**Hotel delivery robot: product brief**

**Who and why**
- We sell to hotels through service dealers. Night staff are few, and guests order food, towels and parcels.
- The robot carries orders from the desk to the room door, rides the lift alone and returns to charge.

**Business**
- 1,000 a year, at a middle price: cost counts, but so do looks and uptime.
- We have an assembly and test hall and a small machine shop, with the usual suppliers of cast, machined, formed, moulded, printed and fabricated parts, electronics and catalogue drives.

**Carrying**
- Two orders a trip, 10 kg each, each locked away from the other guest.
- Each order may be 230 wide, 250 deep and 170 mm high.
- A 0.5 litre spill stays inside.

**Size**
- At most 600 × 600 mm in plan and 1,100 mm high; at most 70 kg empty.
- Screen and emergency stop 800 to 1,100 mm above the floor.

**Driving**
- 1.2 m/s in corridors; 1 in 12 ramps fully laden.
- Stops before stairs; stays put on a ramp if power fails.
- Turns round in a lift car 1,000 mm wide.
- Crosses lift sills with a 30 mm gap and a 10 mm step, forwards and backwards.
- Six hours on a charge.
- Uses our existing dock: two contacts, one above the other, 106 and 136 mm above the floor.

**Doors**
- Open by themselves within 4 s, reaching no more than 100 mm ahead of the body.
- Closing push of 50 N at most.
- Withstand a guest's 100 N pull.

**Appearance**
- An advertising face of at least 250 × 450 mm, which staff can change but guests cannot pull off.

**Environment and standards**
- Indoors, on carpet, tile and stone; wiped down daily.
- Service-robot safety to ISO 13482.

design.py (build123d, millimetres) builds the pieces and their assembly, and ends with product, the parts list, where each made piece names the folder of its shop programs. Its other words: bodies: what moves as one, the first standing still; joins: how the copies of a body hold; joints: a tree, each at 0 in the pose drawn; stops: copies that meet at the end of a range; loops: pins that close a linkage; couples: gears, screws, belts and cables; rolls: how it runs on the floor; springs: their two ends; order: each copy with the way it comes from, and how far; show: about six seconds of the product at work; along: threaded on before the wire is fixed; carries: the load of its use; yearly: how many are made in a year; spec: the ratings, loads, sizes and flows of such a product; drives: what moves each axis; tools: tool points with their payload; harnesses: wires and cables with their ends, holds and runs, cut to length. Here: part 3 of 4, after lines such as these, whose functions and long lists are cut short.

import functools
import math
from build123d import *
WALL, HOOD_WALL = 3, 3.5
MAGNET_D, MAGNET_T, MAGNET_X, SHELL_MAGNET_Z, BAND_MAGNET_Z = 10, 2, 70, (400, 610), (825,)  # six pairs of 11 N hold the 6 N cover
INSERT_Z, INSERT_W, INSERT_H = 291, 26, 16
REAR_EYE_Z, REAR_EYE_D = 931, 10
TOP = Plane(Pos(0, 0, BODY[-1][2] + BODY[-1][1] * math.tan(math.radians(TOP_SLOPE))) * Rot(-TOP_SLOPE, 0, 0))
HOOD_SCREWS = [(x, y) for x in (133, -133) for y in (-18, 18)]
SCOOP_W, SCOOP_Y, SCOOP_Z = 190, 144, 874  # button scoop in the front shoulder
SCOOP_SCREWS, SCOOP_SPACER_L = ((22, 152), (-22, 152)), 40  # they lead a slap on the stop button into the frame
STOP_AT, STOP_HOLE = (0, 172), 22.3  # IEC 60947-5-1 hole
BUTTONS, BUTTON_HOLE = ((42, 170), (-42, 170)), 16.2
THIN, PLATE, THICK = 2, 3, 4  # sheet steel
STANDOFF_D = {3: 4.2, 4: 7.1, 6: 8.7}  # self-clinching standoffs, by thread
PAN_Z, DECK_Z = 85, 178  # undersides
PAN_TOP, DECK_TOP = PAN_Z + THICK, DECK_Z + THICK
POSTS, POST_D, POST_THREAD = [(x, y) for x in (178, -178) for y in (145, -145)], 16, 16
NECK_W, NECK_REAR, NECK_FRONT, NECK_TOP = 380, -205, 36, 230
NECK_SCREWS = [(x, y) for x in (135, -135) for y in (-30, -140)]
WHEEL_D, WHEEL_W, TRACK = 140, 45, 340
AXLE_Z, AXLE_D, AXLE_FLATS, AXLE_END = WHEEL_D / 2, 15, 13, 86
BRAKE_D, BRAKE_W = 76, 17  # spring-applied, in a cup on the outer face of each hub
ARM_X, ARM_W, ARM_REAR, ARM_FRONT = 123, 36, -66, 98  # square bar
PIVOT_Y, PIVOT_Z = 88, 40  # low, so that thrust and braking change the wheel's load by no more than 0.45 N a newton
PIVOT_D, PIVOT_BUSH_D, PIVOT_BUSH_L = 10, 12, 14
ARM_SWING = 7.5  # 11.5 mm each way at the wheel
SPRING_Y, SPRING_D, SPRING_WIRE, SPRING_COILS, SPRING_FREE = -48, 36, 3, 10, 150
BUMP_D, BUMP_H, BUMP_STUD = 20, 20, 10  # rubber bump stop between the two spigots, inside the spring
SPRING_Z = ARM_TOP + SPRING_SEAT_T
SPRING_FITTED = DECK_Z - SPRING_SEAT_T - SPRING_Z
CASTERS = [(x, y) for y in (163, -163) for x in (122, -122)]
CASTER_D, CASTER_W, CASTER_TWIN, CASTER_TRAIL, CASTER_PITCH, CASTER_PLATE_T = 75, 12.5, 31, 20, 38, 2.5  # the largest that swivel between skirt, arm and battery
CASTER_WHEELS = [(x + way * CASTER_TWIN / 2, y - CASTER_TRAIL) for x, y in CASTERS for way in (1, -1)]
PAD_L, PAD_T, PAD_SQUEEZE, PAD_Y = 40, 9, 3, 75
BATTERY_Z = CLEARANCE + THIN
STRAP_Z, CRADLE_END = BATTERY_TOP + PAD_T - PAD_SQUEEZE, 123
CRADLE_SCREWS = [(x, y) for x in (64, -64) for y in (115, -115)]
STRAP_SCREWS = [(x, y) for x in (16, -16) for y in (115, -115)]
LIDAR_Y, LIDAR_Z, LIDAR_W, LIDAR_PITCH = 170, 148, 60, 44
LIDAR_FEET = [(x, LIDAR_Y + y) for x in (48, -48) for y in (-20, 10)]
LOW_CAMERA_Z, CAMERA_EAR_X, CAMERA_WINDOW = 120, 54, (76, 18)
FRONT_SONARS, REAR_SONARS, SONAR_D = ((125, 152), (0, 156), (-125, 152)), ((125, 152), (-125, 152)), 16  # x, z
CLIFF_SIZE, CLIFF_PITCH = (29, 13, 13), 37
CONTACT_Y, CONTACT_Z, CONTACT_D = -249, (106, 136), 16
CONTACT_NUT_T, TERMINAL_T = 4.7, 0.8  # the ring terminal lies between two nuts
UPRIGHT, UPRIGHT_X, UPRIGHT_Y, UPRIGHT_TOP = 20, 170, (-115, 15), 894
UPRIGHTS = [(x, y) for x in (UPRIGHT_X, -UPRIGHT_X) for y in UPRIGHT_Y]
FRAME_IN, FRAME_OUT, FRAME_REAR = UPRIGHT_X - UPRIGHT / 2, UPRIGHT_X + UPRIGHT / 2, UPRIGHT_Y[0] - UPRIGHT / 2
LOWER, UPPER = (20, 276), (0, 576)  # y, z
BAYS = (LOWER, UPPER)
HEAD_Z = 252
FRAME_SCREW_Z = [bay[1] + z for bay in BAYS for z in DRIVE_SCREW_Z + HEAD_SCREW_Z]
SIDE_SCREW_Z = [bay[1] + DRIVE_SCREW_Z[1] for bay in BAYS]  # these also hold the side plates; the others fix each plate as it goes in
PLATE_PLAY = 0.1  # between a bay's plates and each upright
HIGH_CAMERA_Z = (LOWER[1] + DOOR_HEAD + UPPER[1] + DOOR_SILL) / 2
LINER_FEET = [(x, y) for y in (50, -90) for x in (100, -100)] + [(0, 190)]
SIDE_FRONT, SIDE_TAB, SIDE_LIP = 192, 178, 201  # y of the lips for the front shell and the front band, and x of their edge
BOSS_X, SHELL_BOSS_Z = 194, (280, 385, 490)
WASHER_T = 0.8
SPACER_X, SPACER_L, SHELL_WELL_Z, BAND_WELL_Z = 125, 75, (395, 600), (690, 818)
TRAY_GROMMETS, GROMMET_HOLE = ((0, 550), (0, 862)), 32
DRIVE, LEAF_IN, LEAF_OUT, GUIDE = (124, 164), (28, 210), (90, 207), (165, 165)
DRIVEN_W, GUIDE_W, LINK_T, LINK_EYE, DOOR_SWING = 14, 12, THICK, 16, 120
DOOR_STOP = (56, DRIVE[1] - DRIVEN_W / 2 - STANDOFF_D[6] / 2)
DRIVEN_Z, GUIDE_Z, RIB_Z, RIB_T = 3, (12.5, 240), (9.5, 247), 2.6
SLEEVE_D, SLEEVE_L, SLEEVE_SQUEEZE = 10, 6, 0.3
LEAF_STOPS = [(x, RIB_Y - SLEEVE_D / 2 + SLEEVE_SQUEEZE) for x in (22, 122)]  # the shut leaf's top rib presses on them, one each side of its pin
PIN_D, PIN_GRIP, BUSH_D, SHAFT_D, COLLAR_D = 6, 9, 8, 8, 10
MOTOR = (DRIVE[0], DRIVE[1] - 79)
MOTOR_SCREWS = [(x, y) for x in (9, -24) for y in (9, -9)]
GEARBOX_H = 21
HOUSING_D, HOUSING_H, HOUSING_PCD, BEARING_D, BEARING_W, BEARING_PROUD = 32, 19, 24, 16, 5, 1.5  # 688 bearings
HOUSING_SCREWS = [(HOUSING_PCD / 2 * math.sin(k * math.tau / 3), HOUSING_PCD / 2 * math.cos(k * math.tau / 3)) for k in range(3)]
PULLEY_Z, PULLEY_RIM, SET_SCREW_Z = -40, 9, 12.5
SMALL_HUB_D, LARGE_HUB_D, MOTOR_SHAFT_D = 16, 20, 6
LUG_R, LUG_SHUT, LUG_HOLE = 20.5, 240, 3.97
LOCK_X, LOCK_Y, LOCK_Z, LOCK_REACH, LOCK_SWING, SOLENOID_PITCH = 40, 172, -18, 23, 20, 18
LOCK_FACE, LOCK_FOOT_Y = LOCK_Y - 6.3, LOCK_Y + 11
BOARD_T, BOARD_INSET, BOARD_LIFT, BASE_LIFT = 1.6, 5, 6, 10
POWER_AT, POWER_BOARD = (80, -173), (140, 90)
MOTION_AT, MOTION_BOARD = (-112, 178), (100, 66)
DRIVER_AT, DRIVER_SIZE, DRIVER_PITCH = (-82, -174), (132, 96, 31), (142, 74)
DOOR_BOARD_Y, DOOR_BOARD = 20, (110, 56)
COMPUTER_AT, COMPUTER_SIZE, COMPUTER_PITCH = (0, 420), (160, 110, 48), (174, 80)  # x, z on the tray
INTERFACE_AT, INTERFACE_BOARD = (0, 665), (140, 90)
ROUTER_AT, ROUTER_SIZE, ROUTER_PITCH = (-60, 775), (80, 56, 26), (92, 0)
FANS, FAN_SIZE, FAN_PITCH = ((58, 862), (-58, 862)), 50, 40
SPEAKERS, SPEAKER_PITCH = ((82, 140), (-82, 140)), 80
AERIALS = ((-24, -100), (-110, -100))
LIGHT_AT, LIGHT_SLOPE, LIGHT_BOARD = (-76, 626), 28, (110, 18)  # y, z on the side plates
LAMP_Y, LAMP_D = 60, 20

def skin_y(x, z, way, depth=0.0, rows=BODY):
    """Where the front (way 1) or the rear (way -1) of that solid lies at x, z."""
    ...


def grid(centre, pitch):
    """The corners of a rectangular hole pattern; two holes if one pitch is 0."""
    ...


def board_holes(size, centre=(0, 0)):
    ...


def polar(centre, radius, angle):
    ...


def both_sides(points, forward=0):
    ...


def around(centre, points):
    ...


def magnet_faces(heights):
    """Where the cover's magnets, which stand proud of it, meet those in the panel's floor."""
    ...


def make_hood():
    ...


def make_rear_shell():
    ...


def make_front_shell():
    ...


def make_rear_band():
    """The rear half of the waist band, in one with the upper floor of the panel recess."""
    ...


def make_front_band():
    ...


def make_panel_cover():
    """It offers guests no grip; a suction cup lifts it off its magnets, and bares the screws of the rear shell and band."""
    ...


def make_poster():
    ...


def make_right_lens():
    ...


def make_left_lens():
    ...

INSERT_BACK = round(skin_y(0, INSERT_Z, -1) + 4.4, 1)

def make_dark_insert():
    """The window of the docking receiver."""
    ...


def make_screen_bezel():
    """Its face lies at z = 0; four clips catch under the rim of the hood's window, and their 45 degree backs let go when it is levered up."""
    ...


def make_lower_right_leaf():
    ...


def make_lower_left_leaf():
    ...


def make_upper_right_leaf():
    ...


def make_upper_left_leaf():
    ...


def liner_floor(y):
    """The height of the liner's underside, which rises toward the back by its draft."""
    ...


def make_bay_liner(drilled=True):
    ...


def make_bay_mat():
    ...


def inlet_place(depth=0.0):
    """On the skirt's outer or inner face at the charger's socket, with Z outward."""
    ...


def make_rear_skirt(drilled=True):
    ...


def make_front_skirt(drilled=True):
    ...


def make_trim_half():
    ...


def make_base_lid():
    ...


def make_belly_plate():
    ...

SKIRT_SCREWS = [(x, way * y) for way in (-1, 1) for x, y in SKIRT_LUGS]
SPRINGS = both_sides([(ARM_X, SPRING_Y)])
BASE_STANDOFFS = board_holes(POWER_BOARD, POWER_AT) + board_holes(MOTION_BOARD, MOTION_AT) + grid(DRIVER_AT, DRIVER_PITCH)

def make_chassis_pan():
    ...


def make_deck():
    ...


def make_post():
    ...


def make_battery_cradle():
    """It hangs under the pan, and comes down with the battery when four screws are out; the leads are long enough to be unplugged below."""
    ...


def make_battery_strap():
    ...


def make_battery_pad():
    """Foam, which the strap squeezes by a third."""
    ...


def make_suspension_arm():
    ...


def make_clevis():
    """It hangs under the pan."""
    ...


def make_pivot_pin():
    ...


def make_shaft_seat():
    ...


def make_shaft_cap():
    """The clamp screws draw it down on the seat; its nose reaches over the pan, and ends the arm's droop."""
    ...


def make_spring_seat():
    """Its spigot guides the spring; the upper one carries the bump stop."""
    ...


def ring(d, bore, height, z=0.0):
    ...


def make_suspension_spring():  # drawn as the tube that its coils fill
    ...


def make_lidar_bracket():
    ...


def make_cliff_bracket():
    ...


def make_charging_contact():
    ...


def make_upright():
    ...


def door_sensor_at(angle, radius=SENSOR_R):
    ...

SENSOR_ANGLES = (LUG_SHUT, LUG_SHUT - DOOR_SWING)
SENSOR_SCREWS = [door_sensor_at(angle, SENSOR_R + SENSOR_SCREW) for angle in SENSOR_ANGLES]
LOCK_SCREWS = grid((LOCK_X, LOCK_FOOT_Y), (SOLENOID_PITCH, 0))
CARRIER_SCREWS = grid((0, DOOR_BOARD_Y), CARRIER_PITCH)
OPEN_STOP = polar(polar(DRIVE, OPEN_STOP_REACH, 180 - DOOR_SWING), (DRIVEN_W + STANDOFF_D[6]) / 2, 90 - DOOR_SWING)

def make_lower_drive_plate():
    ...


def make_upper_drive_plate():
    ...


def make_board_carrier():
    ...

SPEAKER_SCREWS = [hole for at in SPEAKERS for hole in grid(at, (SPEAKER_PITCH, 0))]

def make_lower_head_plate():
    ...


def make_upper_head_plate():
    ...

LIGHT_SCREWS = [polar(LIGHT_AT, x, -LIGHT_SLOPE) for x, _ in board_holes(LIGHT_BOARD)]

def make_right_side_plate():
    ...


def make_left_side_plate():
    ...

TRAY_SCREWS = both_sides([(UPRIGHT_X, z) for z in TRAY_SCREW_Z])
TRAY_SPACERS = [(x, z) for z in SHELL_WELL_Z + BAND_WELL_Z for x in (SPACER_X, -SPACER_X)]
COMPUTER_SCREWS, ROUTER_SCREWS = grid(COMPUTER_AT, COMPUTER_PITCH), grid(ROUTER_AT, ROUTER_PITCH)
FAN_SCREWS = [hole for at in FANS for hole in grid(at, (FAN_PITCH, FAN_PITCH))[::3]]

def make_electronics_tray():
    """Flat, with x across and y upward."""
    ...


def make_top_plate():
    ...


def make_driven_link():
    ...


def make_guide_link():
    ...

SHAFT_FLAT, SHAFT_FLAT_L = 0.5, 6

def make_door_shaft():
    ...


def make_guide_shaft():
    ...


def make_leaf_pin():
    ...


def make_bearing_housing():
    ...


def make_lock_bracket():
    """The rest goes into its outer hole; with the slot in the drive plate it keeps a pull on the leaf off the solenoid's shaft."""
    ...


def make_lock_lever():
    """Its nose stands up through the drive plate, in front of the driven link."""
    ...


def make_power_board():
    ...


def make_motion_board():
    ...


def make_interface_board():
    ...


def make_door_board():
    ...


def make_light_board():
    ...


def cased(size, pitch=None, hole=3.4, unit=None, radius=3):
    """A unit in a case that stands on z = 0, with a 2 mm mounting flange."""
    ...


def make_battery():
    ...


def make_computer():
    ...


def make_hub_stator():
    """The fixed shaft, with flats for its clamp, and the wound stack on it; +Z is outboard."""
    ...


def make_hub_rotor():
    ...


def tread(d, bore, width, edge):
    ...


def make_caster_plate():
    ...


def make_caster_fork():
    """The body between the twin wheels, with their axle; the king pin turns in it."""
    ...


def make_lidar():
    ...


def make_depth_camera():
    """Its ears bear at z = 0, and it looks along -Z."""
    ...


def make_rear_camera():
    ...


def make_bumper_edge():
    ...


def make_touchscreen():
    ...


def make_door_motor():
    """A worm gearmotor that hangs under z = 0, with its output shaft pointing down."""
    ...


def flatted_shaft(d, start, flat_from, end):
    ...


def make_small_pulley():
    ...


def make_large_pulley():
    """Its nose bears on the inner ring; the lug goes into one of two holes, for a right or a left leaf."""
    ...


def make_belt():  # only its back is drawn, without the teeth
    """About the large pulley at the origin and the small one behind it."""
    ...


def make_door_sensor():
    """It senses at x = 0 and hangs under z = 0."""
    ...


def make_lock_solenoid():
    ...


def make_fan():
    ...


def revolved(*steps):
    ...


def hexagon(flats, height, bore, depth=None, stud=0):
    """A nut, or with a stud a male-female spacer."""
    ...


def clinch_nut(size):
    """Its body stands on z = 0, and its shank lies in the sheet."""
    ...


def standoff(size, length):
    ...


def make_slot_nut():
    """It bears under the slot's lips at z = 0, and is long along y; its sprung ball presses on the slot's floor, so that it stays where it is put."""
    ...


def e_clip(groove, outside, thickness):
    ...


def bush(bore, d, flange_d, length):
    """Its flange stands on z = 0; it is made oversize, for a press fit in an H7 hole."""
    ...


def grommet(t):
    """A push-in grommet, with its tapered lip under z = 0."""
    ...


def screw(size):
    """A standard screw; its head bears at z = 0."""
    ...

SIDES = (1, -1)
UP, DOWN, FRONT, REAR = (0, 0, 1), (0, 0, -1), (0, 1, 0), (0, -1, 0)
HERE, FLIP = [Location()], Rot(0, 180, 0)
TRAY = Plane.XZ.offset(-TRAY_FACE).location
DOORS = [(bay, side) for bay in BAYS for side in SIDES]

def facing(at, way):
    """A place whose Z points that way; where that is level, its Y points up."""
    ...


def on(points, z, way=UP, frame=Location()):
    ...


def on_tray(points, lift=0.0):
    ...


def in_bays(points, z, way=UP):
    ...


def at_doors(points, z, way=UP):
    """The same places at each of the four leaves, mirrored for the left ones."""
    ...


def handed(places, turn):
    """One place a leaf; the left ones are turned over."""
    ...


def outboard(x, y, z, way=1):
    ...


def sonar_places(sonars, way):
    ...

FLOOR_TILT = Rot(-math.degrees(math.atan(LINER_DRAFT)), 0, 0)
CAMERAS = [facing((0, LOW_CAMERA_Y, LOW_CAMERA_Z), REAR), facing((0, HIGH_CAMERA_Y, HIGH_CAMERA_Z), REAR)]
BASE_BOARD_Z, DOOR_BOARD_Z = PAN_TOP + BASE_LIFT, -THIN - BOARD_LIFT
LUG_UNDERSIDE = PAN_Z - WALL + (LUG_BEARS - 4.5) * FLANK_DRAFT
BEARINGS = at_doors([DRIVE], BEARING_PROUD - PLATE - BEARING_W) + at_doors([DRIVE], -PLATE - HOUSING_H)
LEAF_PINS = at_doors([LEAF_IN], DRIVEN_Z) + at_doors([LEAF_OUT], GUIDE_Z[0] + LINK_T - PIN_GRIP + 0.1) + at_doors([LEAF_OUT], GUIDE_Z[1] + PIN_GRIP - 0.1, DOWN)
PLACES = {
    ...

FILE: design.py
    "Suspension spring": on(SPRINGS, SPRING_Z),
    "Battery cradle": HERE,
    "Cradle screw": on(CRADLE_SCREWS, PAN_Z - THIN, DOWN),
    "Battery": [Pos(0, 0, BATTERY_Z)],
    "Battery pad": on([(0, PAD_Y), (0, -PAD_Y)], STRAP_Z - PAD_T),
    "Battery strap": HERE,
    "Strap screw": on(STRAP_SCREWS, PAN_TOP + THIN),
    "Servo driver": on([DRIVER_AT], BASE_BOARD_Z),
    "Power board": on([POWER_AT], BASE_BOARD_Z),
    "Motion board": on([MOTION_AT], BASE_BOARD_Z),
    "Base board screw": on(BASE_STANDOFFS[:8], BASE_BOARD_Z + BOARD_T) + on(BASE_STANDOFFS[8:], BASE_BOARD_Z + THIN),
    "Lidar bracket": HERE,
    "Lidar": [Pos(0, LIDAR_Y, LIDAR_Z)],
    "Lidar screw": on(grid((0, LIDAR_Y), (LIDAR_PITCH, LIDAR_PITCH)), LIDAR_Z - THIN, DOWN),
    "Lidar foot screw": on(LIDAR_FEET, PAN_TOP + THIN),
    "Post": on(POSTS, PAN_TOP),
    "Post screw": on(POSTS, PAN_Z, DOWN),
    "Deck": [Pos(0, 0, DECK_Z)],
    "Deck screw": on(POSTS, DECK_TOP),
    "Upright": on(UPRIGHTS, DECK_TOP),
    "Upright screw": on(UPRIGHTS, DECK_Z, DOWN),
    "Neck spacer": on(NECK_SCREWS, DECK_TOP),
    "Rear skirt": HERE,
    "Front skirt": HERE,
    "Skirt washer": on(SKIRT_SCREWS, LUG_UNDERSIDE, DOWN),
    "Skirt screw": on(SKIRT_SCREWS, LUG_UNDERSIDE - WASHER_T, DOWN),
    "Trim half": [Rot(0, 0, 180), Location()],
    "Ultrasonic sensor": sonar_places(REAR_SONARS, -1) + sonar_places(FRONT_SONARS, 1),
    "Charging contact": [facing((0, CONTACT_Y, z), FRONT) for z in CONTACT_Z],
    "Contact nut": [facing((0, CONTACT_Y + WALL + lift, z), FRONT) for lift in (0, CONTACT_NUT_T + TERMINAL_T) for z in CONTACT_Z],
    "Charger socket": [inlet_place().location],
    "Charger socket nut": [inlet_place(WALL + 0.05).location * FLIP],
    "Bumper edge": HERE,
    "Depth camera": CAMERAS,
    "Camera screw": [at * Pos(x, 0, THIN) for at in CAMERAS for x in (CAMERA_EAR_X, -CAMERA_EAR_X)],
    "Base lid": HERE,
    "Belly plate": HERE,
    "Neck screw": on(NECK_SCREWS, NECK_TOP + WALL),
    "Lower drive plate": [Pos(0, *LOWER)],
    "Upper drive plate": [Pos(0, *UPPER)],
    "Lower head plate": [Pos(0, *LOWER)],
    "Upper head plate": [Pos(0, *UPPER)],
    "Frame nut": [at for z in FRAME_SCREW_Z for y in UPRIGHT_Y for at in outboard(FRAME_IN - PLATE_PLAY - PLATE, y, z, -1)],
    "Right side plate": HERE,
    "Left side plate": HERE,
    "Frame screw": [facing((side * (FRAME_OUT + THIN * (z in SIDE_SCREW_Z)), y, z), (side, 0, 0)) for side in SIDES for z in FRAME_SCREW_Z for y in UPRIGHT_Y],
    "Bearing housing": at_doors([DRIVE], -PLATE - HOUSING_H),
    "Housing screw": at_doors(around(DRIVE, HOUSING_SCREWS), 0),
    "Bearing outer ring": BEARINGS,
    "Bearing inner ring": BEARINGS,
    "Door shaft": at_doors([DRIVE], 0),
    "Driven link": handed(at_doors([(0, 0)], DRIVEN_Z + LINK_T / 2), FLIP),
    "Large pulley": at_doors([DRIVE], PULLEY_Z),
    "Lug pin": at_doors([polar(DRIVE, LUG_R, LUG_SHUT)], -35),
    "Door motor": handed(at_doors([MOTOR], -PLATE), Rot(0, 0, 180)),
    "Door motor shaft": at_doors([MOTOR], -PLATE),
    "Door motor screw": at_doors(around(MOTOR, MOTOR_SCREWS), 0),
    "Small pulley": at_doors([MOTOR], PULLEY_Z),
    "Large set screw": at_doors([(DRIVE[0], DRIVE[1] + SHAFT_D / 2 - SHAFT_FLAT + 6)], PULLEY_Z + SET_SCREW_Z, FRONT),
    "Set screw": at_doors([(MOTOR[0], MOTOR[1] + MOTOR_SHAFT_D / 2 - SHAFT_FLAT + 5)], PULLEY_Z + SET_SCREW_Z, FRONT),
    "Belt": at_doors([DRIVE], PULLEY_Z + PULLEY_RIM / 2),
    "Door sensor": [Pos(0, *bay) * Pos(side * door_sensor_at(angle)[0], door_sensor_at(angle)[1], -PLATE) * Rot(0, 0, 90 + side * (angle - 90)) for bay, side in DOORS for angle in SENSOR_ANGLES],
    "Door sensor screw": at_doors(SENSOR_SCREWS, -PLATE - 7, DOWN),
    "Lock bracket": at_doors([(LOCK_X, 0)], 0),
    "Lock rest": at_doors([(LOCK_X + LOCK_REACH, LOCK_FACE)], LOCK_Z, FRONT),
    "Lock bracket screw": at_doors(LOCK_SCREWS, -PLATE - THIN, DOWN),
    "Lock solenoid": at_doors([(LOCK_X, LOCK_FACE)], LOCK_Z, FRONT),
    "Lock solenoid shaft": at_doors([(LOCK_X, LOCK_FACE)], LOCK_Z, FRONT),
    "Solenoid screw": at_doors(grid((LOCK_X, LOCK_FACE + THIN), (SOLENOID_PITCH, 0)), LOCK_Z, FRONT),
    "Lock lever": handed(at_doors([(LOCK_X, LOCK_Y + PLATE / 2)], LOCK_Z, REAR), FLIP),
    "Door stop": at_doors([DOOR_STOP], -PLATE),
    "Open stop": at_doors([OPEN_STOP], -PLATE),
    "Leaf stop": at_doors(LEAF_STOPS, HEAD_Z + PLATE, DOWN),
    "Stop sleeve": at_doors(LEAF_STOPS, HEAD_Z - 0.5, DOWN),
    "Board carrier": in_bays([(0, DOOR_BOARD_Y)], 0),
    "Carrier screw": in_bays(CARRIER_SCREWS, THIN),
    "Door board": in_bays([(0, DOOR_BOARD_Y)], DOOR_BOARD_Z, DOWN),
    "Door board standoff": in_bays(board_holes(DOOR_BOARD, (0, DOOR_BOARD_Y)), THIN, DOWN),
    "Door board screw": in_bays(board_holes(DOOR_BOARD, (0, DOOR_BOARD_Y)), DOOR_BOARD_Z - BOARD_T, DOWN),
    "Guide shaft": at_doors([GUIDE], 0),
    "Guide link": [at for z in GUIDE_Z for at in handed(at_doors([(0, 0)], z + LINK_T / 2), FLIP)],
    "Guide bush": at_doors([GUIDE], 0) + at_doors([GUIDE], HEAD_Z, DOWN),
    "Link bush": at_doors([LEAF_IN], DRIVEN_Z + LINK_T) + at_doors([LEAF_OUT], GUIDE_Z[0], DOWN) + at_doors([LEAF_OUT], GUIDE_Z[1] + LINK_T),
    "Lower right leaf": HERE,
    "Lower left leaf": HERE,
    "Upper right leaf": HERE,
    "Upper left leaf": HERE,
    "Leaf pin": LEAF_PINS,
    "Leaf clip": [at * Pos(0, 0, PIN_GRIP) * Rot(0, 0, 90) for at in LEAF_PINS],
    "Bay liner": in_bays([(0, 0)], 0),
    "Front liner standoff": in_bays(LINER_FEET[:2], -PLATE),
    "Rear liner standoff": in_bays(LINER_FEET[2:4], -PLATE),
    "Sill standoff": in_bays(LINER_FEET[4:], -PLATE),
    "Liner screw": [Pos(x, y + bay[0], bay[1] + liner_floor(y) + WALL + 0.02) for bay in BAYS for x, y in LINER_FEET],
    "Bay mat": [at * FLOOR_TILT for at in in_bays([(0, 0)], liner_floor(0) + WALL)],
    "Bay lamp": in_bays([(0, LAMP_Y)], HEAD_Z, DOWN),
    "Bay lamp nut": in_bays([(0, LAMP_Y)], HEAD_Z + PLATE),
    "Speaker": on(SPEAKERS, UPPER[1] + HEAD_Z + PLATE),
    "Speaker screw": on(SPEAKER_SCREWS, UPPER[1] + HEAD_Z + PLATE + THIN),
    "Light board": [at * Rot(0, 0, 90 - side * (90 + LIGHT_SLOPE)) for at, side in zip(outboard(FRAME_OUT + THIN + BOARD_LIFT, *LIGHT_AT), SIDES)],
    "Light board standoff": [at for y, z in LIGHT_SCREWS for at in outboard(FRAME_OUT, y, z)],
    "Light board screw": [at for y, z in LIGHT_SCREWS for at in outboard(FRAME_OUT + THIN + BOARD_LIFT + BOARD_T, y, z)],
    "Electronics tray": on_tray([(0, 0)], -THIN),
    "Slot nut": on_tray(TRAY_SCREWS, -THIN - 1.8),
    "Tray washer": on_tray(TRAY_SCREWS),
    "Tray screw": on_tray(TRAY_SCREWS, WASHER_T),
    "Tray nut": on(TRAY_SPACERS + COMPUTER_SCREWS, -THIN, DOWN, TRAY),
    "Small tray nut": on(ROUTER_SCREWS + FAN_SCREWS, -THIN, DOWN, TRAY),
    "Tray grommet": on_tray(TRAY_GROMMETS, -THIN),
    "Shell spacer": on_tray(TRAY_SPACERS),
    "Computer": on_tray([COMPUTER_AT]),
    "Computer screw": on_tray(COMPUTER_SCREWS, THIN),
    "Router": on_tray([ROUTER_AT]),
    "Router screw": on_tray(ROUTER_SCREWS, THIN),
    "Fan": on_tray(FANS),
    "Fan screw": on_tray(FAN_SCREWS, 10),
    "Interface board": on_tray([INTERFACE_AT], BOARD_LIFT),
    "Interface board standoff": on_tray(board_holes(INTERFACE_BOARD, INTERFACE_AT), -THIN),
    "Interface board screw": on_tray(board_holes(INTERFACE_BOARD, INTERFACE_AT), BOARD_LIFT + BOARD_T),
    "Top plate": [Pos(0, 0, UPRIGHT_TOP)],
    "Hood nut": on(HOOD_SCREWS, UPRIGHT_TOP, DOWN),
    "Top plate screw": on(UPRIGHTS, UPRIGHT_TOP + PLATE),
    "Aerial": on(AERIALS, UPRIGHT_TOP + PLATE),
    "Front band": HERE,
    "Front shell": HERE,
    "Front screw": [facing((x, (SIDE_FRONT if z in SHELL_BOSS_Z else SIDE_TAB) - THIN, z), REAR) for x, z in both_sides([(BOSS_X, z) for z in (*SHELL_BOSS_Z, HIGH_CAMERA_Z)])],
    "Rear band": HERE,
    "Right lens": HERE,
    "Left lens": HERE,
    "Rear shell": HERE,
    "Dark insert": HERE,
    "Docking receiver": [facing((0, INSERT_BACK, INSERT_Z), FRONT)],
    "Rear screw": on_tray(TRAY_SPACERS, SPACER_L + WALL),
    "Hood": HERE,
    "Hood screw": on(HOOD_SCREWS, UPRIGHT_TOP + PLATE + WALL),
    "Scoop spacer": on(SCOOP_SCREWS, UPPER[1] + HEAD_Z + PLATE),
    "Scoop screw": on(SCOOP_SCREWS, SCOOP_Z),
    "Stop button": on([STOP_AT], SCOOP_Z),
    "Stop button nut": on([STOP_AT], SCOOP_Z - WALL, DOWN),
    "Push button": on(BUTTONS, SCOOP_Z),
    "Push button nut": on(BUTTONS, SCOOP_Z - WALL, DOWN),
    "Rear camera": [facing((0, round(skin_y(0, REAR_EYE_Z, -1), 1) + 0.5, REAR_EYE_Z), REAR)],
    "Screen bezel": [TOP.location],
    "Touchscreen": [TOP.location],
    "Magnet": [facing(at, way) for way in (FRONT, REAR) for at in magnet_faces(SHELL_MAGNET_Z + BAND_MAGNET_Z)],
    "Panel cover": HERE,
    "Poster": HERE,
}
SCREWS = {  # all metric ones come with a locking patch
    "ISO7380 M3x5": ("Carrier screw", "Lock bracket screw", "Speaker screw"),
    "ISO7380 M3x6": ("Base board screw", "Cliff bracket screw", "Cliff sensor screw", "Door board screw", "Interface board screw", "Light board screw", "Router screw", "Solenoid screw"),
    "ISO7380 M3x8": ("Door motor screw", "Housing screw", "Lidar screw"),
    "ISO7380 M3x10": ("Door sensor screw",),
    "ISO7380 M3x14": ("Fan screw",),
    "ISO7380 M4x6": ("Lidar foot screw", "Strap screw"),
    "ISO7380 M4x8": ("Computer screw", "Skirt screw", "Tray screw"),
    "ISO7380 M4x10": ("Hood screw", "Liner screw", "Rear screw", "Scoop screw"),
    "ISO7380 M4x12": ("Neck screw",),
    "ISO7380 M5x10": ("Cradle screw",),
    "ISO7380 M5x16": ("Top plate screw", "Upright screw"),
    "ISO7380 M5x30": ("Frame screw",),
    "ISO7380 M6x12": ("Caster screw",),
    "ISO7380 M6x16": ("Clevis screw", "Deck screw", "Post screw"),
    "ISO4762 M6x75": ("Clamp screw",),
    "ISO4026 M3x5": ("Set screw",),
    "ISO4026 M4x6": ("Large set screw",),
    "TAPPING 2.9x9.5": ("Camera screw",),
    "TAPPING 4.2x13": ("Front screw",),
}
SCREW_SIZE = {name: size for size, names in SCREWS.items() for name in names}


def copies(name, piece=None):
    """Every copy of a piece, in its place; a screw is drawn from its standard size."""
    piece = piece or screw(SCREW_SIZE[name])
    return [place * piece for place in PLACES[name]]


if __name__ == "__main__":
    assembly = Compound(children=[
        *copies("Chassis pan", make_chassis_pan()),  # Chassis pan
        *copies("Caster nut", clinch_nut(6)),  # Caster nut
        *copies("Clevis nut", clinch_nut(6)),  # Clevis nut
        *copies("Cradle nut", clinch_nut(5)),  # Cradle nut
        *copies("Base standoff", standoff(3, 14)),  # Base standoff
        *copies("Pan grommet", grommet(THICK)),  # Pan grommet
        *copies("Caster plate", make_caster_plate()),  # Caster plate
        *copies("Caster fork", make_caster_fork()),  # Caster fork
        *copies("Caster wheel", tread(CASTER_D, 8.1, CASTER_W, 3)),  # Caster wheel
        *copies("Caster screw"),  # Caster screw
        *copies("Cliff bracket", make_cliff_bracket()),  # Cliff bracket
        *copies("Cliff bracket screw"),  # Cliff bracket screw
        *copies("Cliff sensor", cased(CLIFF_SIZE, (CLIFF_PITCH, 0), unit="Cliff sensor", radius=1)),  # Cliff sensor
        *copies("Cliff sensor screw"),  # Cliff sensor screw
        *copies("Buffer", revolved((0, -5), (16.8, -5), (20, 0), (0, 0))),  # Buffer
        *copies("Clevis", make_clevis()),  # Clevis
        *copies("Clevis screw"),  # Clevis screw
        *copies("Suspension arm", make_suspension_arm()),  # Suspension arm
        *copies("Pivot bush", bush(PIVOT_D, PIVOT_BUSH_D, 18, PIVOT_BUSH_L)),  # Pivot bush
        *copies("Pivot pin", make_pivot_pin()),  # Pivot pin
        *copies("Pivot clip", e_clip(8, 16, 1)),  # Pivot clip
        *copies("Shaft seat", make_shaft_seat()),  # Shaft seat
        *copies("Shaft cap", make_shaft_cap()),  # Shaft cap
        *copies("Clamp screw"),  # Clamp screw
        *copies("Hub stator", make_hub_stator()),  # Hub stator
        *copies("Hub rotor", make_hub_rotor()),  # Hub rotor
        *copies("Hub brake", ring(BRAKE_D, AXLE_D, BRAKE_W)),  # Hub brake
        *copies("Tyre", tread(WHEEL_D, 118, WHEEL_W, 7)),  # Tyre
        *copies("Spring seat", make_spring_seat()),  # Spring seat
        *copies("Bump stop", revolved((0, -BUMP_STUD), (6, -BUMP_STUD), (6, 0), (BUMP_D, 0), (BUMP_D, BUMP_H - 6), (BUMP_D / 2, BUMP_H), (0, BUMP_H))),  # Bump stop
        *copies("Suspension spring", make_suspension_spring()),  # Suspension spring
        *copies("Battery cradle", make_battery_cradle()),  # Battery cradle
        *copies("Cradle screw"),  # Cradle screw
        *copies("Battery", make_battery()),  # Battery
        *copies("Battery pad", make_battery_pad()),  # Battery pad
        *copies("Battery strap", make_battery_strap()),  # Battery strap
        *copies("Strap screw"),  # Strap screw
        *copies("Servo driver", cased(DRIVER_SIZE, DRIVER_PITCH, unit="Servo driver")),  # Servo driver
        *copies("Power board", make_power_board()),  # Power board
        *copies("Motion board", make_motion_board()),  # Motion board
        *copies("Base board screw"),  # Base board screw
        *copies("Lidar bracket", make_lidar_bracket()),  # Lidar bracket
        *copies("Lidar", make_lidar()),  # Lidar
        *copies("Lidar screw"),  # Lidar screw
        *copies("Lidar foot screw"),  # Lidar foot screw
        *copies("Post", make_post()),  # Post
        *copies("Post screw"),  # Post screw
        *copies("Deck", make_deck()),  # Deck
        *copies("Deck screw"),  # Deck screw
        *copies("Upright", make_upright()),  # Upright
        *copies("Upright screw"),  # Upright screw
        *copies("Neck spacer", hexagon(7, NECK_TOP - WALL - DECK_TOP, 4, 10, 6)),  # Neck spacer
        *copies("Rear skirt", make_rear_skirt()),  # Rear skirt
        *copies("Front skirt", make_front_skirt()),  # Front skirt
        *copies("Skirt washer", ring(9, 4.3, WASHER_T)),  # Skirt washer
        *copies("Skirt screw"),  # Skirt screw
        *copies("Trim half", make_trim_half()),  # Trim half
        *copies("Ultrasonic sensor", ring(SONAR_D, 0, 18, -18)),  # Ultrasonic sensor
        *copies("Charging contact", make_charging_contact()),  # Charging contact
        *copies("Contact nut", hexagon(8, CONTACT_NUT_T, 5)),  # Contact nut
        *copies("Charger socket", revolved((0, -13), (6.5, -13), (6.5, -8), (8, -8), (8, 0), (10, 0), (10, 2), (5.7, 2), (5.7, -8), (0, -8))),  # Charger socket
        *copies("Charger socket nut", hexagon(13, 4, 8)),  # Charger socket nut
        *copies("Bumper edge", make_bumper_edge()),  # Bumper edge
        *copies("Depth camera", make_depth_camera()),  # Depth camera
        *copies("Camera screw"),  # Camera screw
        *copies("Base lid", make_base_lid()),  # Base lid
        *copies("Belly plate", make_belly_plate()),  # Belly plate
        *copies("Neck screw"),  # Neck screw
        *copies("Lower drive plate", make_lower_drive_plate()),  # Lower drive plate
        *copies("Upper drive plate", make_upper_drive_plate()),  # Upper drive plate
        *copies("Lower head plate", make_lower_head_plate()),  # Lower head plate
        *copies("Upper head plate", make_upper_head_plate()),  # Upper head plate
        *copies("Frame nut", clinch_nut(5)),  # Frame nut
        *copies("Right side plate", make_right_side_plate()),  # Right side plate
        *copies("Left side plate", make_left_side_plate()),  # Left side plate
        *copies("Frame screw"),  # Frame screw
        *copies("Bearing housing", make_bearing_housing()),  # Bearing housing
        *copies("Housing screw"),  # Housing screw
        *copies("Bearing outer ring", ring(BEARING_D, 11, BEARING_W)),  # Bearing outer ring
        *copies("Bearing inner ring", ring(10.6, SHAFT_D, BEARING_W)),  # Bearing inner ring
        *copies("Door shaft", make_door_shaft()),  # Door shaft
        *copies("Driven link", make_driven_link()),  # Driven link
        *copies("Large pulley", make_large_pulley()),  # Large pulley
        *copies("Lug pin", ring(4, 0, 30)),  # Lug pin
        *copies("Door motor", make_door_motor()),  # Door motor
        *copies("Door motor shaft", flatted_shaft(MOTOR_SHAFT_D - 0.02, -4, -GEARBOX_H - 0.5, PULLEY_Z + PLATE + 1)),  # Door motor shaft
        *copies("Door motor screw"),  # Door motor screw
        *copies("Small pulley", make_small_pulley()),  # Small pulley
        *copies("Large set screw"),  # Large set screw
        *copies("Set screw"),  # Set screw
        *copies("Belt", make_belt()),  # Belt
        *copies("Door sensor", make_door_sensor()),  # Door sensor
        *copies("Door sensor screw"),  # Door sensor screw
        *copies("Lock bracket", make_lock_bracket()),  # Lock bracket
        *copies("Lock rest", standoff(3, 6)),  # Lock rest
        *copies("Lock bracket screw"),  # Lock bracket screw
        *copies("Lock solenoid", make_lock_solenoid()),  # Lock solenoid
        *copies("Lock solenoid shaft", flatted_shaft(4, -13, LOCK_Y - LOCK_FACE, 10)),  # Lock solenoid shaft
        *copies("Solenoid screw"),  # Solenoid screw
        *copies("Lock lever", make_lock_lever()),  # Lock lever
        *copies("Door stop", standoff(6, 10)),  # Door stop
        *copies("Open stop", standoff(6, 10)),  # Open stop
        *copies("Leaf stop", standoff(4, 10)),  # Leaf stop
        *copies("Stop sleeve", ring(SLEEVE_D, STANDOFF_D[4], SLEEVE_L)),  # Stop sleeve
        *copies("Board carrier", make_board_carrier()),  # Board carrier
        *copies("Carrier screw"),  # Carrier screw
        *copies("Door board", make_door_board()),  # Door board
        *copies("Door board standoff", standoff(3, 10)),  # Door board standoff
        *copies("Door board screw"),  # Door board screw
        *copies("Guide shaft", make_guide_shaft()),  # Guide shaft
        *copies("Guide link", make_guide_link()),  # Guide link
        *copies("Guide bush", bush(PIN_D, BUSH_D, 12, PLATE)),  # Guide bush
        *copies("Link bush", bush(PIN_D, BUSH_D, 12, LINK_T)),  # Link bush
        *copies("Lower right leaf", make_lower_right_leaf()),  # Lower right leaf
        *copies("Lower left leaf", make_lower_left_leaf()),  # Lower left leaf
        *copies("Upper right leaf", make_upper_right_leaf()),  # Upper right leaf
        *copies("Upper left leaf", make_upper_left_leaf()),  # Upper left leaf
        *copies("Leaf pin", make_leaf_pin()),  # Leaf pin
        *copies("Leaf clip", e_clip(5, 11, 0.7)),  # Leaf clip
        *copies("Bay liner", make_bay_liner()),  # Bay liner
        *copies("Front liner standoff", standoff(4, 26)),  # Front liner standoff
        *copies("Rear liner standoff", standoff(4, 28)),  # Rear liner standoff
        *copies("Sill standoff", standoff(4, 24)),  # Sill standoff
        *copies("Liner screw"),  # Liner screw
        *copies("Bay mat", make_bay_mat()),  # Bay mat
        *copies("Bay lamp", revolved((0, -11), (LAMP_D, -11), (LAMP_D, 0), (26, 0), (26, 14), (22, 16), (0, 16))),  # Bay lamp
        *copies("Bay lamp nut", hexagon(24, 4, LAMP_D)),  # Bay lamp nut
        *copies("Speaker", cased((70, 30, 17), (SPEAKER_PITCH, 0))),  # Speaker

        *copies("Speaker screw"),  # Speaker screw
        *copies("Light board", make_light_board()),  # Light board
        *copies("Light board standoff", standoff(3, 8)),  # Light board standoff
        *copies("Light board screw"),  # Light board screw
        *copies("Electronics tray", make_electronics_tray()),  # Electronics tray
        *copies("Slot nut", make_slot_nut()),  # Slot nut
        *copies("Tray washer", ring(9, 4.3, WASHER_T)),  # Tray washer
        *copies("Tray screw"),  # Tray screw
        *copies("Tray nut", clinch_nut(4)),  # Tray nut
        *copies("Small tray nut", clinch_nut(3)),  # Small tray nut
        *copies("Tray grommet", grommet(THIN)),  # Tray grommet
        *copies("Shell spacer", hexagon(8, SPACER_L, 4, 10, 5)),  # Shell spacer
        *copies("Computer", make_computer()),  # Computer
        *copies("Computer screw"),  # Computer screw
        *copies("Router", cased(ROUTER_SIZE, ROUTER_PITCH, unit="Router")),  # Router
        *copies("Router screw"),  # Router screw
        *copies("Fan", make_fan()),  # Fan
        *copies("Fan screw"),  # Fan screw
        *copies("Interface board", make_interface_board()),  # Interface board
        *copies("Interface board standoff", standoff(3, 8)),  # Interface board standoff
        *copies("Interface board screw"),  # Interface board screw
        *copies("Top plate", make_top_plate()),  # Top plate
        *copies("Hood nut", clinch_nut(4)),  # Hood nut
        *copies("Top plate screw"),  # Top plate screw
        *copies("Aerial", revolved((0, 0), (40, 0), (38, 12), (0, 12))),  # Aerial
        *copies("Front band", make_front_band()),  # Front band
        *copies("Front shell", make_front_shell()),  # Front shell
        *copies("Front screw"),  # Front screw
        *copies("Rear band", make_rear_band()),  # Rear band
        *copies("Right lens", make_right_lens()),  # Right lens
        *copies("Left lens", make_left_lens()),  # Left lens
        *copies("Rear shell", make_rear_shell()),  # Rear shell
        *copies("Dark insert", make_dark_insert()),  # Dark insert
        *copies("Docking receiver", cased((28, 16, 6), unit="Docking receiver", radius=4)),  # Docking receiver
        *copies("Rear screw"),  # Rear screw
        *copies("Hood", make_hood()),  # Hood
        *copies("Hood screw"),  # Hood screw
        *copies("Scoop spacer", hexagon(7, SCOOP_SPACER_L, 4, 10, 6)),  # Scoop spacer
        *copies("Scoop screw"),  # Scoop screw
        *copies("Stop button", revolved((0, -34), (20, -34), (20, -10), (22, -10), (22, 0), (29, 0), (29, 6), (18, 6), (18, 12), (32, 12), (32, 18), (24, 22), (0, 23))),  # Stop button
        *copies("Stop button nut", hexagon(27, 5, 22)),  # Stop button nut
        *copies("Push button", revolved((0, -26), (14, -26), (14, -12), (16, -12), (16, 0), (19, 0), (18, 2), (0, 2))),  # Push button
        *copies("Push button nut", hexagon(19, 3, 16)),  # Push button nut
        *copies("Rear camera", make_rear_camera()),  # Rear camera
        *copies("Screen bezel", make_screen_bezel()),  # Screen bezel
        *copies("Touchscreen", make_touchscreen()),  # Touchscreen
        *copies("Magnet", ring(MAGNET_D, 0, MAGNET_T)),  # Magnet
        *copies("Panel cover", make_panel_cover()),  # Panel cover
        *copies("Poster", make_poster()),  # Poster
    ])


# ================================================================ The product
def each(name, *numbers):
    """The copies of a piece: all of them, or those with these numbers."""
    return [f"{name}-{n}" for n in numbers or range(1, len(PLACES[name]) + 1)]


def share(name, k, parts):
    """The k-th of so many equal shares of a piece's copies."""
    count = len(PLACES[name]) // parts
    return each(name)[(k - 1) * count:k * count]


def put(copies, way=None, travel=40):
    copies = [copies] if isinstance(copies, str) else copies
    return {"put": copies, "from": way, "travel": travel} if way else {"put": copies}


def group(name, steps, way, travel):
    return [{"group": name, "steps": steps}, put("@" + name, way, travel)]


def fixed(copies, to, how):
    return [[copy, to, how] for copy in copies]


def thread(d, pitch, z0, z1, at=(0, 0), male=False):
    return {"male": male, "d": d, "pitch": pitch, "from": [*at, z0], "to": [*at, z1]}


def set_screw_thread(d, pitch, hub_d, bore):
    return {"male": False, "d": d, "pitch": pitch, "from": [0, hub_d / 2, SET_SCREW_Z], "to": [0, bore / 2, SET_SCREW_Z]}


def unit(name, grams, finish, material="ABS", **more):
    return {"bought": name, "grams": grams, "finish": finish, "material": material, **more}


WHITE, BLACK, CHARCOAL, ZINC = "#e8e1d6 plastic", "#101114 plastic", "#1c1d1f plastic", "zinc steel"
STEEL, STRONG_STEEL, ALUMINIUM = "mild steel S235", "structural steel S355", "aluminium 6061-T6"
LEAVES = ("Lower right leaf", "Lower left leaf", "Upper right leaf", "Upper left leaf")
MADE = {
    ("ABS", WHITE): ("Hood", "Rear shell", "Front shell", *LEAVES),
    ("ABS", "#f4f4f2 plastic"): ("Bay liner",),
    ("ABS", BLACK): ("Rear band", "Front band", "Base lid", "Belly plate"),
    ("ABS", CHARCOAL): ("Rear skirt", "Front skirt"),
    ("ABS", "#6a1420 plastic"): ("Trim half",),
    ("ABS", "#35528a plastic"): ("Panel cover",),
    ("PC-ABS", BLACK): ("Screen bezel",),
    ("PC", "#6480ff plastic"): ("Right lens", "Left lens"),
    ("PC", "#2a1c14 plastic"): ("Dark insert",),
    ("TPE", "grey rubber"): ("Bay mat",),
    ("foam", "black rubber"): ("Battery pad",),
    ("acetal (POM)", "white plastic"): ("Spring seat",),
    ("spring steel", "blackened steel"): ("Suspension spring",),
    ("brass C360", "nickel"): ("Charging contact",),
    ("aluminium 6063-T6", "aluminium"): ("Upright",),
    (ALUMINIUM, "aluminium"): ("Suspension arm", "Shaft seat", "Shaft cap", "Bearing housing"),
    ("free-cutting steel 11SMnPb30", ZINC): ("Post",),
    ("stainless steel 303", "stainless steel"): ("Pivot pin", "Leaf pin"),
    (STRONG_STEEL, "dark grey paint"): ("Chassis pan", "Deck"),
    (STRONG_STEEL, ZINC): ("Clevis", "Door shaft", "Driven link", "Guide shaft", "Guide link"),
    (STEEL, ZINC): ("Battery cradle", "Battery strap", "Lidar bracket", "Cliff bracket", "Lower drive plate", "Upper drive plate", "Board carrier", "Lower head plate",
                    "Upper head plate", "Right side plate", "Left side plate", "Electronics tray", "Top plate", "Lock bracket", "Lock lever"),
    ("FR4", "green plastic"): ("Power board", "Motion board", "Interface board", "Door board", "Light board"),
}
HUB_MOTOR = "servo hub motor 140 mm, 24 V 150 W, 5 N m, two sealed ball bearings, 1024-line encoder, spring-applied brake 6 N m, 24 V 7 W"
CASTER = "twin-wheel swivel caster 75 mm, ball race, polyurethane treads, 50 kg"
GEARMOTOR = "worm gear motor 24 V 6 W, 20 rpm, 0.8 N m"
SOLENOID = "rotary solenoid actuator 24 V 7 W, 20 degrees, with return spring"
STOP_BUTTON = "emergency stop switch 22 mm, two normally closed contacts, 24 V 3 A"
PUSH_BUTTON = "latching push switch 16 mm, 24 V 3 A"
LAMP = "panel-mount LED lamp M20, 24 V 1 W"
BOUGHT = {
    **{name: {"bought": size} for name, size in SCREW_SIZE.items()},
    **{name: {"bought": size} for name, size in (
        ("Caster nut", "CLINCH M6"), ("Clevis nut", "CLINCH M6"), ("Cradle nut", "CLINCH M5"), ("Frame nut", "CLINCH M5"), ("Hood nut", "CLINCH M4"), ("Tray nut", "CLINCH M4"),
        ("Small tray nut", "CLINCH M3"), ("Base standoff", "STANDOFF M3x14"), ("Door board standoff", "STANDOFF M3x10"), ("Light board standoff", "STANDOFF M3x8"),
        ("Interface board standoff", "STANDOFF M3x8"), ("Sill standoff", "STANDOFF M4x24"), ("Front liner standoff", "STANDOFF M4x26"), ("Rear liner standoff", "STANDOFF M4x28"),
        ("Lock rest", "STANDOFF M3x6"), ("Door stop", "STANDOFF M6x10"), ("Open stop", "STANDOFF M6x10"), ("Leaf stop", "STANDOFF M4x10"),
        ("Tray washer", "ISO7089 M4"), ("Magnet", "MAGNET 10x2"),
        ("Buffer", "FOOT 20x5"), ("Pivot clip", "DIN6799 8"), ("Leaf clip", "DIN6799 5"), ("Contact nut", "ISO4032 M5"), ("Lug pin", "ISO2338 4x30"),
        ("Skirt washer", "ISO7089 M4"), ("Charger socket", "JACK 5.5x2.1"), ("Charger socket nut", "ISO4035 M8x1"), ("Bearing outer ring", "BEARING 688"), ("Bearing inner ring", "BEARING 688"))},
    "Hub stator": unit(HUB_MOTOR, 1500, "steel", STEEL),
    "Hub rotor": unit(HUB_MOTOR, 1200, "aluminium", ALUMINIUM),
    "Hub brake": unit(HUB_MOTOR, 450, "blackened steel", STEEL),
    "Tyre": unit(HUB_MOTOR, 300, "black rubber", "rubber"),
    "Caster plate": unit(CASTER, 110, ZINC, STEEL),
    "Caster fork": unit(CASTER, 110, ZINC, STEEL),
    "Caster wheel": unit(CASTER, 55, "grey plastic", "PA6"),
    "Door motor": unit(GEARMOTOR, 150, "steel", "zinc", threads=[thread(3, 0.5, 0, -8, at) for at in MOTOR_SCREWS]),
    "Door motor shaft": unit(GEARMOTOR, 10, "steel", STEEL),
    "Lock solenoid": unit(SOLENOID, 48, ZINC, STEEL, threads=[thread(3, 0.5, 0, -6, at) for at in grid((0, 0), (SOLENOID_PITCH, 0))]),
    "Lock solenoid shaft": unit(SOLENOID, 3, "steel", STEEL),
    "Belt": unit("timing belt 288-3GT-6, glass cord", 4, "black rubber", "rubber"),
    "Small pulley": unit("timing pulley 3GT, 24 teeth, bore 6", 11, "aluminium", ALUMINIUM, threads=[set_screw_thread(3, 0.5, SMALL_HUB_D, MOTOR_SHAFT_D)]),
    "Large pulley": unit("timing pulley 3GT, 60 teeth, bore 8, two side holes", 62, "aluminium", ALUMINIUM, threads=[set_screw_thread(4, 0.7, LARGE_HUB_D, SHAFT_D)]),
    "Stop sleeve": unit("rubber sleeve 7 x 10 x 6", 0.3, "black rubber", "rubber EPDM"),
    "Bump stop": unit("rubber bump stop 20 x 20 with M6 stud", 12, "black rubber", "rubber NR", threads=[thread(6, 1, 0, -BUMP_STUD, male=True)]),
    "Door sensor": unit("inductive proximity switch 8 x 7 x 18, NPN, 5 to 24 V", 4, "grey plastic"),
    "Pivot bush": unit("flanged plain bearing 10 x 12 x 15, polymer", 1, "grey plastic", "acetal (POM)"),
    "Guide bush": unit("flanged plain bearing 6 x 8 x 4, polymer", 0.3, "grey plastic", "acetal (POM)"),
    "Link bush": unit("flanged plain bearing 6 x 8 x 5, polymer", 0.3, "grey plastic", "acetal (POM)"),
    "Battery": unit("LiFePO4 battery pack 24 V 30 Ah with protection board (BMS), thermistor and CAN charge gauge", 7000, "#24508f plastic"),
    "Servo driver": unit("dual hub motor servo driver 24 V, 2 x 15 A, RS-232", 430, "black paint", ALUMINIUM),
    "Computer": unit("fanless industrial computer 24 V 25 W", 1100, "dark grey paint", ALUMINIUM),
    "Router": unit("4G and Wi-Fi router 12 V 4 W", 140, "grey paint", ALUMINIUM),
    "Aerial": unit("self-adhesive 4G and Wi-Fi puck antenna", 25, BLACK),
    "Lidar": unit("270 degree scanning lidar 24 V 3 W, Ethernet", 240, BLACK, "PC", threads=[thread(3, 0.5, 0, 8, at) for at in grid((0, 0), (LIDAR_PITCH, LIDAR_PITCH))]),
    "Depth camera": unit("USB depth camera 5 V 2 W", 75, BLACK),
    "Rear camera": unit("USB barrel camera 5 V 0.5 W", 8, BLACK),
    "Ultrasonic sensor": unit("ultrasonic range sensor 16 mm, 5 V", 9, CHARCOAL),
    "Cliff sensor": unit("infrared distance sensor 5 V, 40 to 800 mm", 5, BLACK),
    "Docking receiver": unit("infrared receiver module 5 V", 3, BLACK),
    "Bumper edge": unit("self-adhesive switching safety edge 50 x 20, terminated with 8.2 kohm", 350, "black rubber", "rubber EPDM"),
    "Touchscreen": unit("10.1 inch Android touchscreen with Wi-Fi and audio amplifier, 12 V 10 W", 620, "#5c9cf5 plastic", "PC"),
    "Speaker": unit("boxed loudspeaker 8 ohm 2 W", 35, BLACK),
    "Fan": unit("fan 50 x 10, 24 V 1.5 W", 20, BLACK, "PBT-GF30"),
    "Bay lamp": unit(LAMP, 10, "white plastic", "PC", threads=[thread(LAMP_D, 1, 0, -8, male=True)]),
    "Bay lamp nut": unit(LAMP, 1, "white plastic", "PC", threads=[thread(LAMP_D, 1, 0, 4)]),
    "Stop button": unit(STOP_BUTTON, 40, "#c8201c plastic", threads=[thread(22, 1.5, 0, -10, male=True)]),
    "Stop button nut": unit(STOP_BUTTON, 3, BLACK, threads=[thread(22, 1.5, 0, 5)]),
    "Push button": unit(PUSH_BUTTON, 16, "stainless steel", "stainless steel 304", threads=[thread(16, 1, 0, -12, male=True)]),
    "Push button nut": unit(PUSH_BUTTON, 3, "nickel", "brass C360", threads=[thread(16, 1, 0, 3)]),
    "Neck spacer": unit("hexagon spacer M4 x 45, male-female", 14, ZINC, STEEL, threads=[thread(4, 0.7, 0, -6, male=True), thread(4, 0.7, 45, 35)]),
    "Shell spacer": unit("hexagon spacer M4 x 75, male-female", 30, ZINC, STEEL, threads=[thread(4, 0.7, 0, -5, male=True), thread(4, 0.7, SPACER_L, SPACER_L - 10)]),
    "Scoop spacer": unit("hexagon spacer M4 x 40, male-female", 12, ZINC, STEEL, threads=[thread(4, 0.7, 0, -6, male=True), thread(4, 0.7, SCOOP_SPACER_L, SCOOP_SPACER_L - 10)]),
    "Slot nut": unit("T-slot nut M4 with sprung ball, slot 6", 3, ZINC, STEEL, threads=[thread(4, 0.7, 1, -3.2)]),
    "Pan grommet": unit("rubber grommet 32 x 4", 4, "black rubber", "rubber"),
    "Tray grommet": unit("rubber grommet 32 x 2", 3, "black rubber", "rubber"),
    "Poster": unit("self-adhesive laminated poster film, glossy", 90, "#3a5c9c plastic", "PVC", flexible=True),
}

bodies = {"frame": ["Chassis pan-1"]}
joints, stops, loops, couples, springs, drives, wheels = [], [], [], [], [], [], []
joins = [
    *fixed(each("Caster nut") + each("Clevis nut") + each("Cradle nut") + each("Base standoff"), "Chassis pan-1", "press"),
    *fixed(each("Buffer"), "Chassis pan-1", "glue"),
    *fixed(each("Spring seat", 3, 4), "Deck-1", "press"),
    *fixed(each("Ultrasonic sensor", 1, 2), "Rear skirt-1", "glue"),
    *fixed(each("Ultrasonic sensor", 3, 4, 5), "Front skirt-1", "glue"),
    *fixed(["Trim half-2", "Bumper edge-1"], "Front skirt-1", "glue"),
    *fixed(each("Light board standoff", 1, 3), "Right side plate-1", "press"),
    *fixed(each("Light board standoff", 2, 4), "Left side plate-1", "press"),
    *fixed(each("Interface board standoff") + each("Tray nut") + each("Small tray nut"), "Electronics tray-1", "press"),
    *fixed(each("Hood nut"), "Top plate-1", "press"),
    *fixed(each("Aerial"), "Top plate-1", "glue"),
    *fixed(["Right lens-1", "Left lens-1", *each("Magnet", 5, 6)], "Rear band-1", "glue"),
    *fixed(["Dark insert-1", *each("Magnet", 1, 2, 3, 4)], "Rear shell-1", "glue"),
    *fixed(share("Magnet", 2, 2), "Panel cover-1", "glue"),
    *([outer, inner, "magnet"] for inner, outer in zip(share("Magnet", 1, 2), share("Magnet", 2, 2))),
    *fixed(each("Battery pad"), "Battery strap-1", "glue"),
    ["Trim half-1", "Rear skirt-1", "glue"], ["Docking receiver-1", "Dark insert-1", "glue"],
    ["Rear camera-1", "Hood-1", "glue"], ["Touchscreen-1", "Screen bezel-1", "glue"], ["Screen bezel-1", "Hood-1", "snap"], ["Poster-1", "Panel cover-1", "glue"],
]

# Drive wheels on their trailing arms, which rise over a sill and drop into a hollow, as far as their buffers.
for k, (side, hand) in enumerate(zip(SIDES, ("right", "left")), 1):
    arm, wheel = f"{hand} arm", f"{hand} wheel"
    bodies[arm] = [f"{name}-{k}" for name in ("Suspension arm", "Shaft seat", "Shaft cap", "Hub stator", "Hub brake", "Spring seat")] + each("Pivot bush", k, k + 2) + share("Clamp screw", k, 2)
    bodies[wheel] = [f"Hub rotor-{k}", f"Tyre-{k}"]
    joins += fixed(each("Pivot bush", k, k + 2) + [f"Spring seat-{k}"], f"Suspension arm-{k}", "press")
    joints += [{"name": arm, "type": "hinge", "on": "frame", "moves": arm, "at": [side * ARM_X, PIVOT_Y, PIVOT_Z], "axis": [1, 0, 0], "range": [-ARM_SWING, ARM_SWING]},
               {"name": wheel, "type": "hinge", "on": arm, "moves": wheel, "at": [side * TRACK / 2, 0, AXLE_Z], "axis": [-1, 0, 0]}]
    stops += [{"joint": arm, "at": -ARM_SWING, "between": [f"Spring seat-{k}", f"Bump stop-{k}"]}, {"joint": arm, "at": ARM_SWING, "between": [f"Shaft cap-{k}", f"Buffer-{k}"]}]
    springs += [{"copy": f"Suspension spring-{k}", "from": [arm, [side * ARM_X, SPRING_Y, SPRING_Z]], "to": ["frame", [side * ARM_X, SPRING_Y, SPRING_Z + SPRING_FITTED]]}]
    drives += [{"joint": wheel, "by": [f"Hub stator-{k}", f"Hub rotor-{k}"], "rated": 5, "peak": 9, "speed": 984, "brake": True}]
    wheels += [[wheel, f"Tyre-{k}"]]

for k, (x, y) in enumerate(CASTERS, 1):
    swivel = f"caster swivel {k}"
    bodies[swivel] = [f"Caster fork-{k}"]
    joints += [{"name": swivel, "type": "hinge", "on": "frame", "moves": swivel, "at": [x, y, 73], "axis": UP}]
    for n in (2 * k - 1, 2 * k):
        wheel = f"caster wheel {n}"
        bodies[wheel] = [f"Caster wheel-{n}"]
        joints += [{"name": wheel, "type": "hinge", "on": swivel, "moves": wheel, "at": [*CASTER_WHEELS[n - 1], CASTER_D / 2], "axis": [-1, 0, 0]}]
        wheels += [[wheel, f"Caster wheel-{n}"]]

# Each leaf is the coupler of a four-bar, driven 2.5 : 1 by a timing belt. The door board limits the motor to its rated current, which gives 1.9 N m,
# 37 N at the meeting edge, and opens again when it reads that current. A lever locks the shut link against its stop, so that a pull never reaches the belt.
# The open sensor ends the stroke just before the open stop; the solenoid's own spring raises the lever again.
DOOR_NAMES = [name.lower().removesuffix(" leaf") for name in LEAVES]
for k, ((bay, side), name) in enumerate(zip(DOORS, DOOR_NAMES), 1):
    door, flap, guide, motor, lock = (f"{name} {part}" for part in ("door", "leaf", "guide", "motor", "lock"))
    drive_at, in_at, out_at, guide_at, motor_at, lock_at = ([side * x, y + bay[0], z + bay[1]] for (x, y), z in (
        (DRIVE, -12), (LEAF_IN, DRIVEN_Z + 2), (LEAF_OUT, GUIDE_Z[0] + 1), (GUIDE, 0), (MOTOR, -16), ((LOCK_X, LOCK_FACE - 6), LOCK_Z)))
    axis, three = [0, 0, -side], (k, k + 4, k + 8)
    bodies[door] = [f"{part}-{k}" for part in ("Door shaft", "Driven link", "Link bush", "Large pulley", "Lug pin", "Large set screw")] + each("Bearing inner ring", k, k + 4)
    bodies[flap] = [f"{LEAVES[k - 1]}-1", *each("Leaf pin", *three), *each("Leaf clip", *three)]
    bodies[guide] = [f"Guide shaft-{k}", *each("Guide link", k, k + 4), *each("Link bush", k + 4, k + 8)]
    bodies[motor] = [f"Door motor shaft-{k}", f"Small pulley-{k}", f"Set screw-{k}"]
    bodies[lock] = [f"Lock solenoid shaft-{k}", f"Lock lever-{k}"]
    joins += [[f"Driven link-{k}", f"Door shaft-{k}", "weld"], *fixed(each("Guide link", k, k + 4), f"Guide shaft-{k}", "weld"),  # TIG, in a jig
              *([f"Link bush-{n}", eye, "press"] for n, eye in zip(three, [f"Driven link-{k}", *each("Guide link", k, k + 4)])),
              *fixed(each("Bearing outer ring", k, k + 4), f"Bearing housing-{k}", "press"), [f"Lug pin-{k}", f"Large pulley-{k}", "press"], [f"Lock rest-{k}", f"Lock bracket-{k}", "press"],
              *fixed(each("Bearing inner ring", k, k + 4), f"Door shaft-{k}", "glue"), [f"Lock lever-{k}", f"Lock solenoid shaft-{k}", "glue"]]  # retaining compound
    joints += [{"name": door, "type": "hinge", "on": "frame", "moves": door, "at": drive_at, "axis": axis, "range": [0, DOOR_SWING], "after": {lock: LOCK_SWING}},
               {"name": flap, "type": "hinge", "on": door, "moves": flap, "at": in_at, "axis": axis},
               {"name": guide, "type": "hinge", "on": "frame", "moves": guide, "at": guide_at, "axis": axis},
               {"name": motor, "type": "hinge", "on": "frame", "moves": motor, "at": motor_at, "axis": axis},
               {"name": lock, "type": "hinge", "on": "frame", "moves": lock, "at": lock_at, "axis": [0, side, 0], "range": [0, LOCK_SWING]}]
    joins += [[sleeve, post, "glue"] for sleeve, post in zip(share("Stop sleeve", k, 4), share("Leaf stop", k, 4))]
    stops += [{"joint": door, "at": at, "between": [f"Driven link-{k}", f"{post}-{k}"]} for at, post in ((0, "Door stop"), (DOOR_SWING, "Open stop"))]
    loops += [{"between": [flap, guide], "at": out_at, "axis": axis}]
    couples += [{"follows": motor, "drive": door, "between": [f"Small pulley-{k}", f"Large pulley-{k}"], "belt": f"Belt-{k}"}]
    drives += [{"joint": door, "by": [f"Door motor-{k}", f"Door motor shaft-{k}"], "rated": 1.9, "peak": 1.9, "speed": 48},
               {"joint": lock, "by": [f"Lock solenoid-{k}", f"Lock solenoid shaft-{k}"], "rated": 0.015, "peak": 0.015, "speed": 200}]

PLATE_POSTS = ("Door stop", "Open stop", "Sill standoff", "Front liner standoff", "Rear liner standoff")
for b, level in enumerate(("Lower", "Upper"), 1):
    joins += fixed(share("Frame nut", b, 2)[:8], f"{level} drive plate-1", "press") + fixed(share("Frame nut", b, 2)[8:], f"{level} head plate-1", "press")
    joins += fixed([copy for name in PLATE_POSTS for copy in share(name, b, 2)] + share("Guide bush", b, 4), f"{level} drive plate-1", "press")
    joins += fixed(share("Door board standoff", b, 2), f"Board carrier-{b}", "press")
    joins += [*fixed(share("Guide bush", b + 2, 4) + share("Leaf stop", b, 2), f"{level} head plate-1", "press"), [f"Bay mat-{b}", f"Bay liner-{b}", "rests"]]


# ---------------------------------------------------------------- Order of assembly
def caster_screws(way):
    """The front (way 1) or the rear pair of each caster."""
    return {"put": each("Caster screw")[way < 0::2], "path": [[0, 0, -14], [0, way * 18, 0], [0, 0, -70]]}
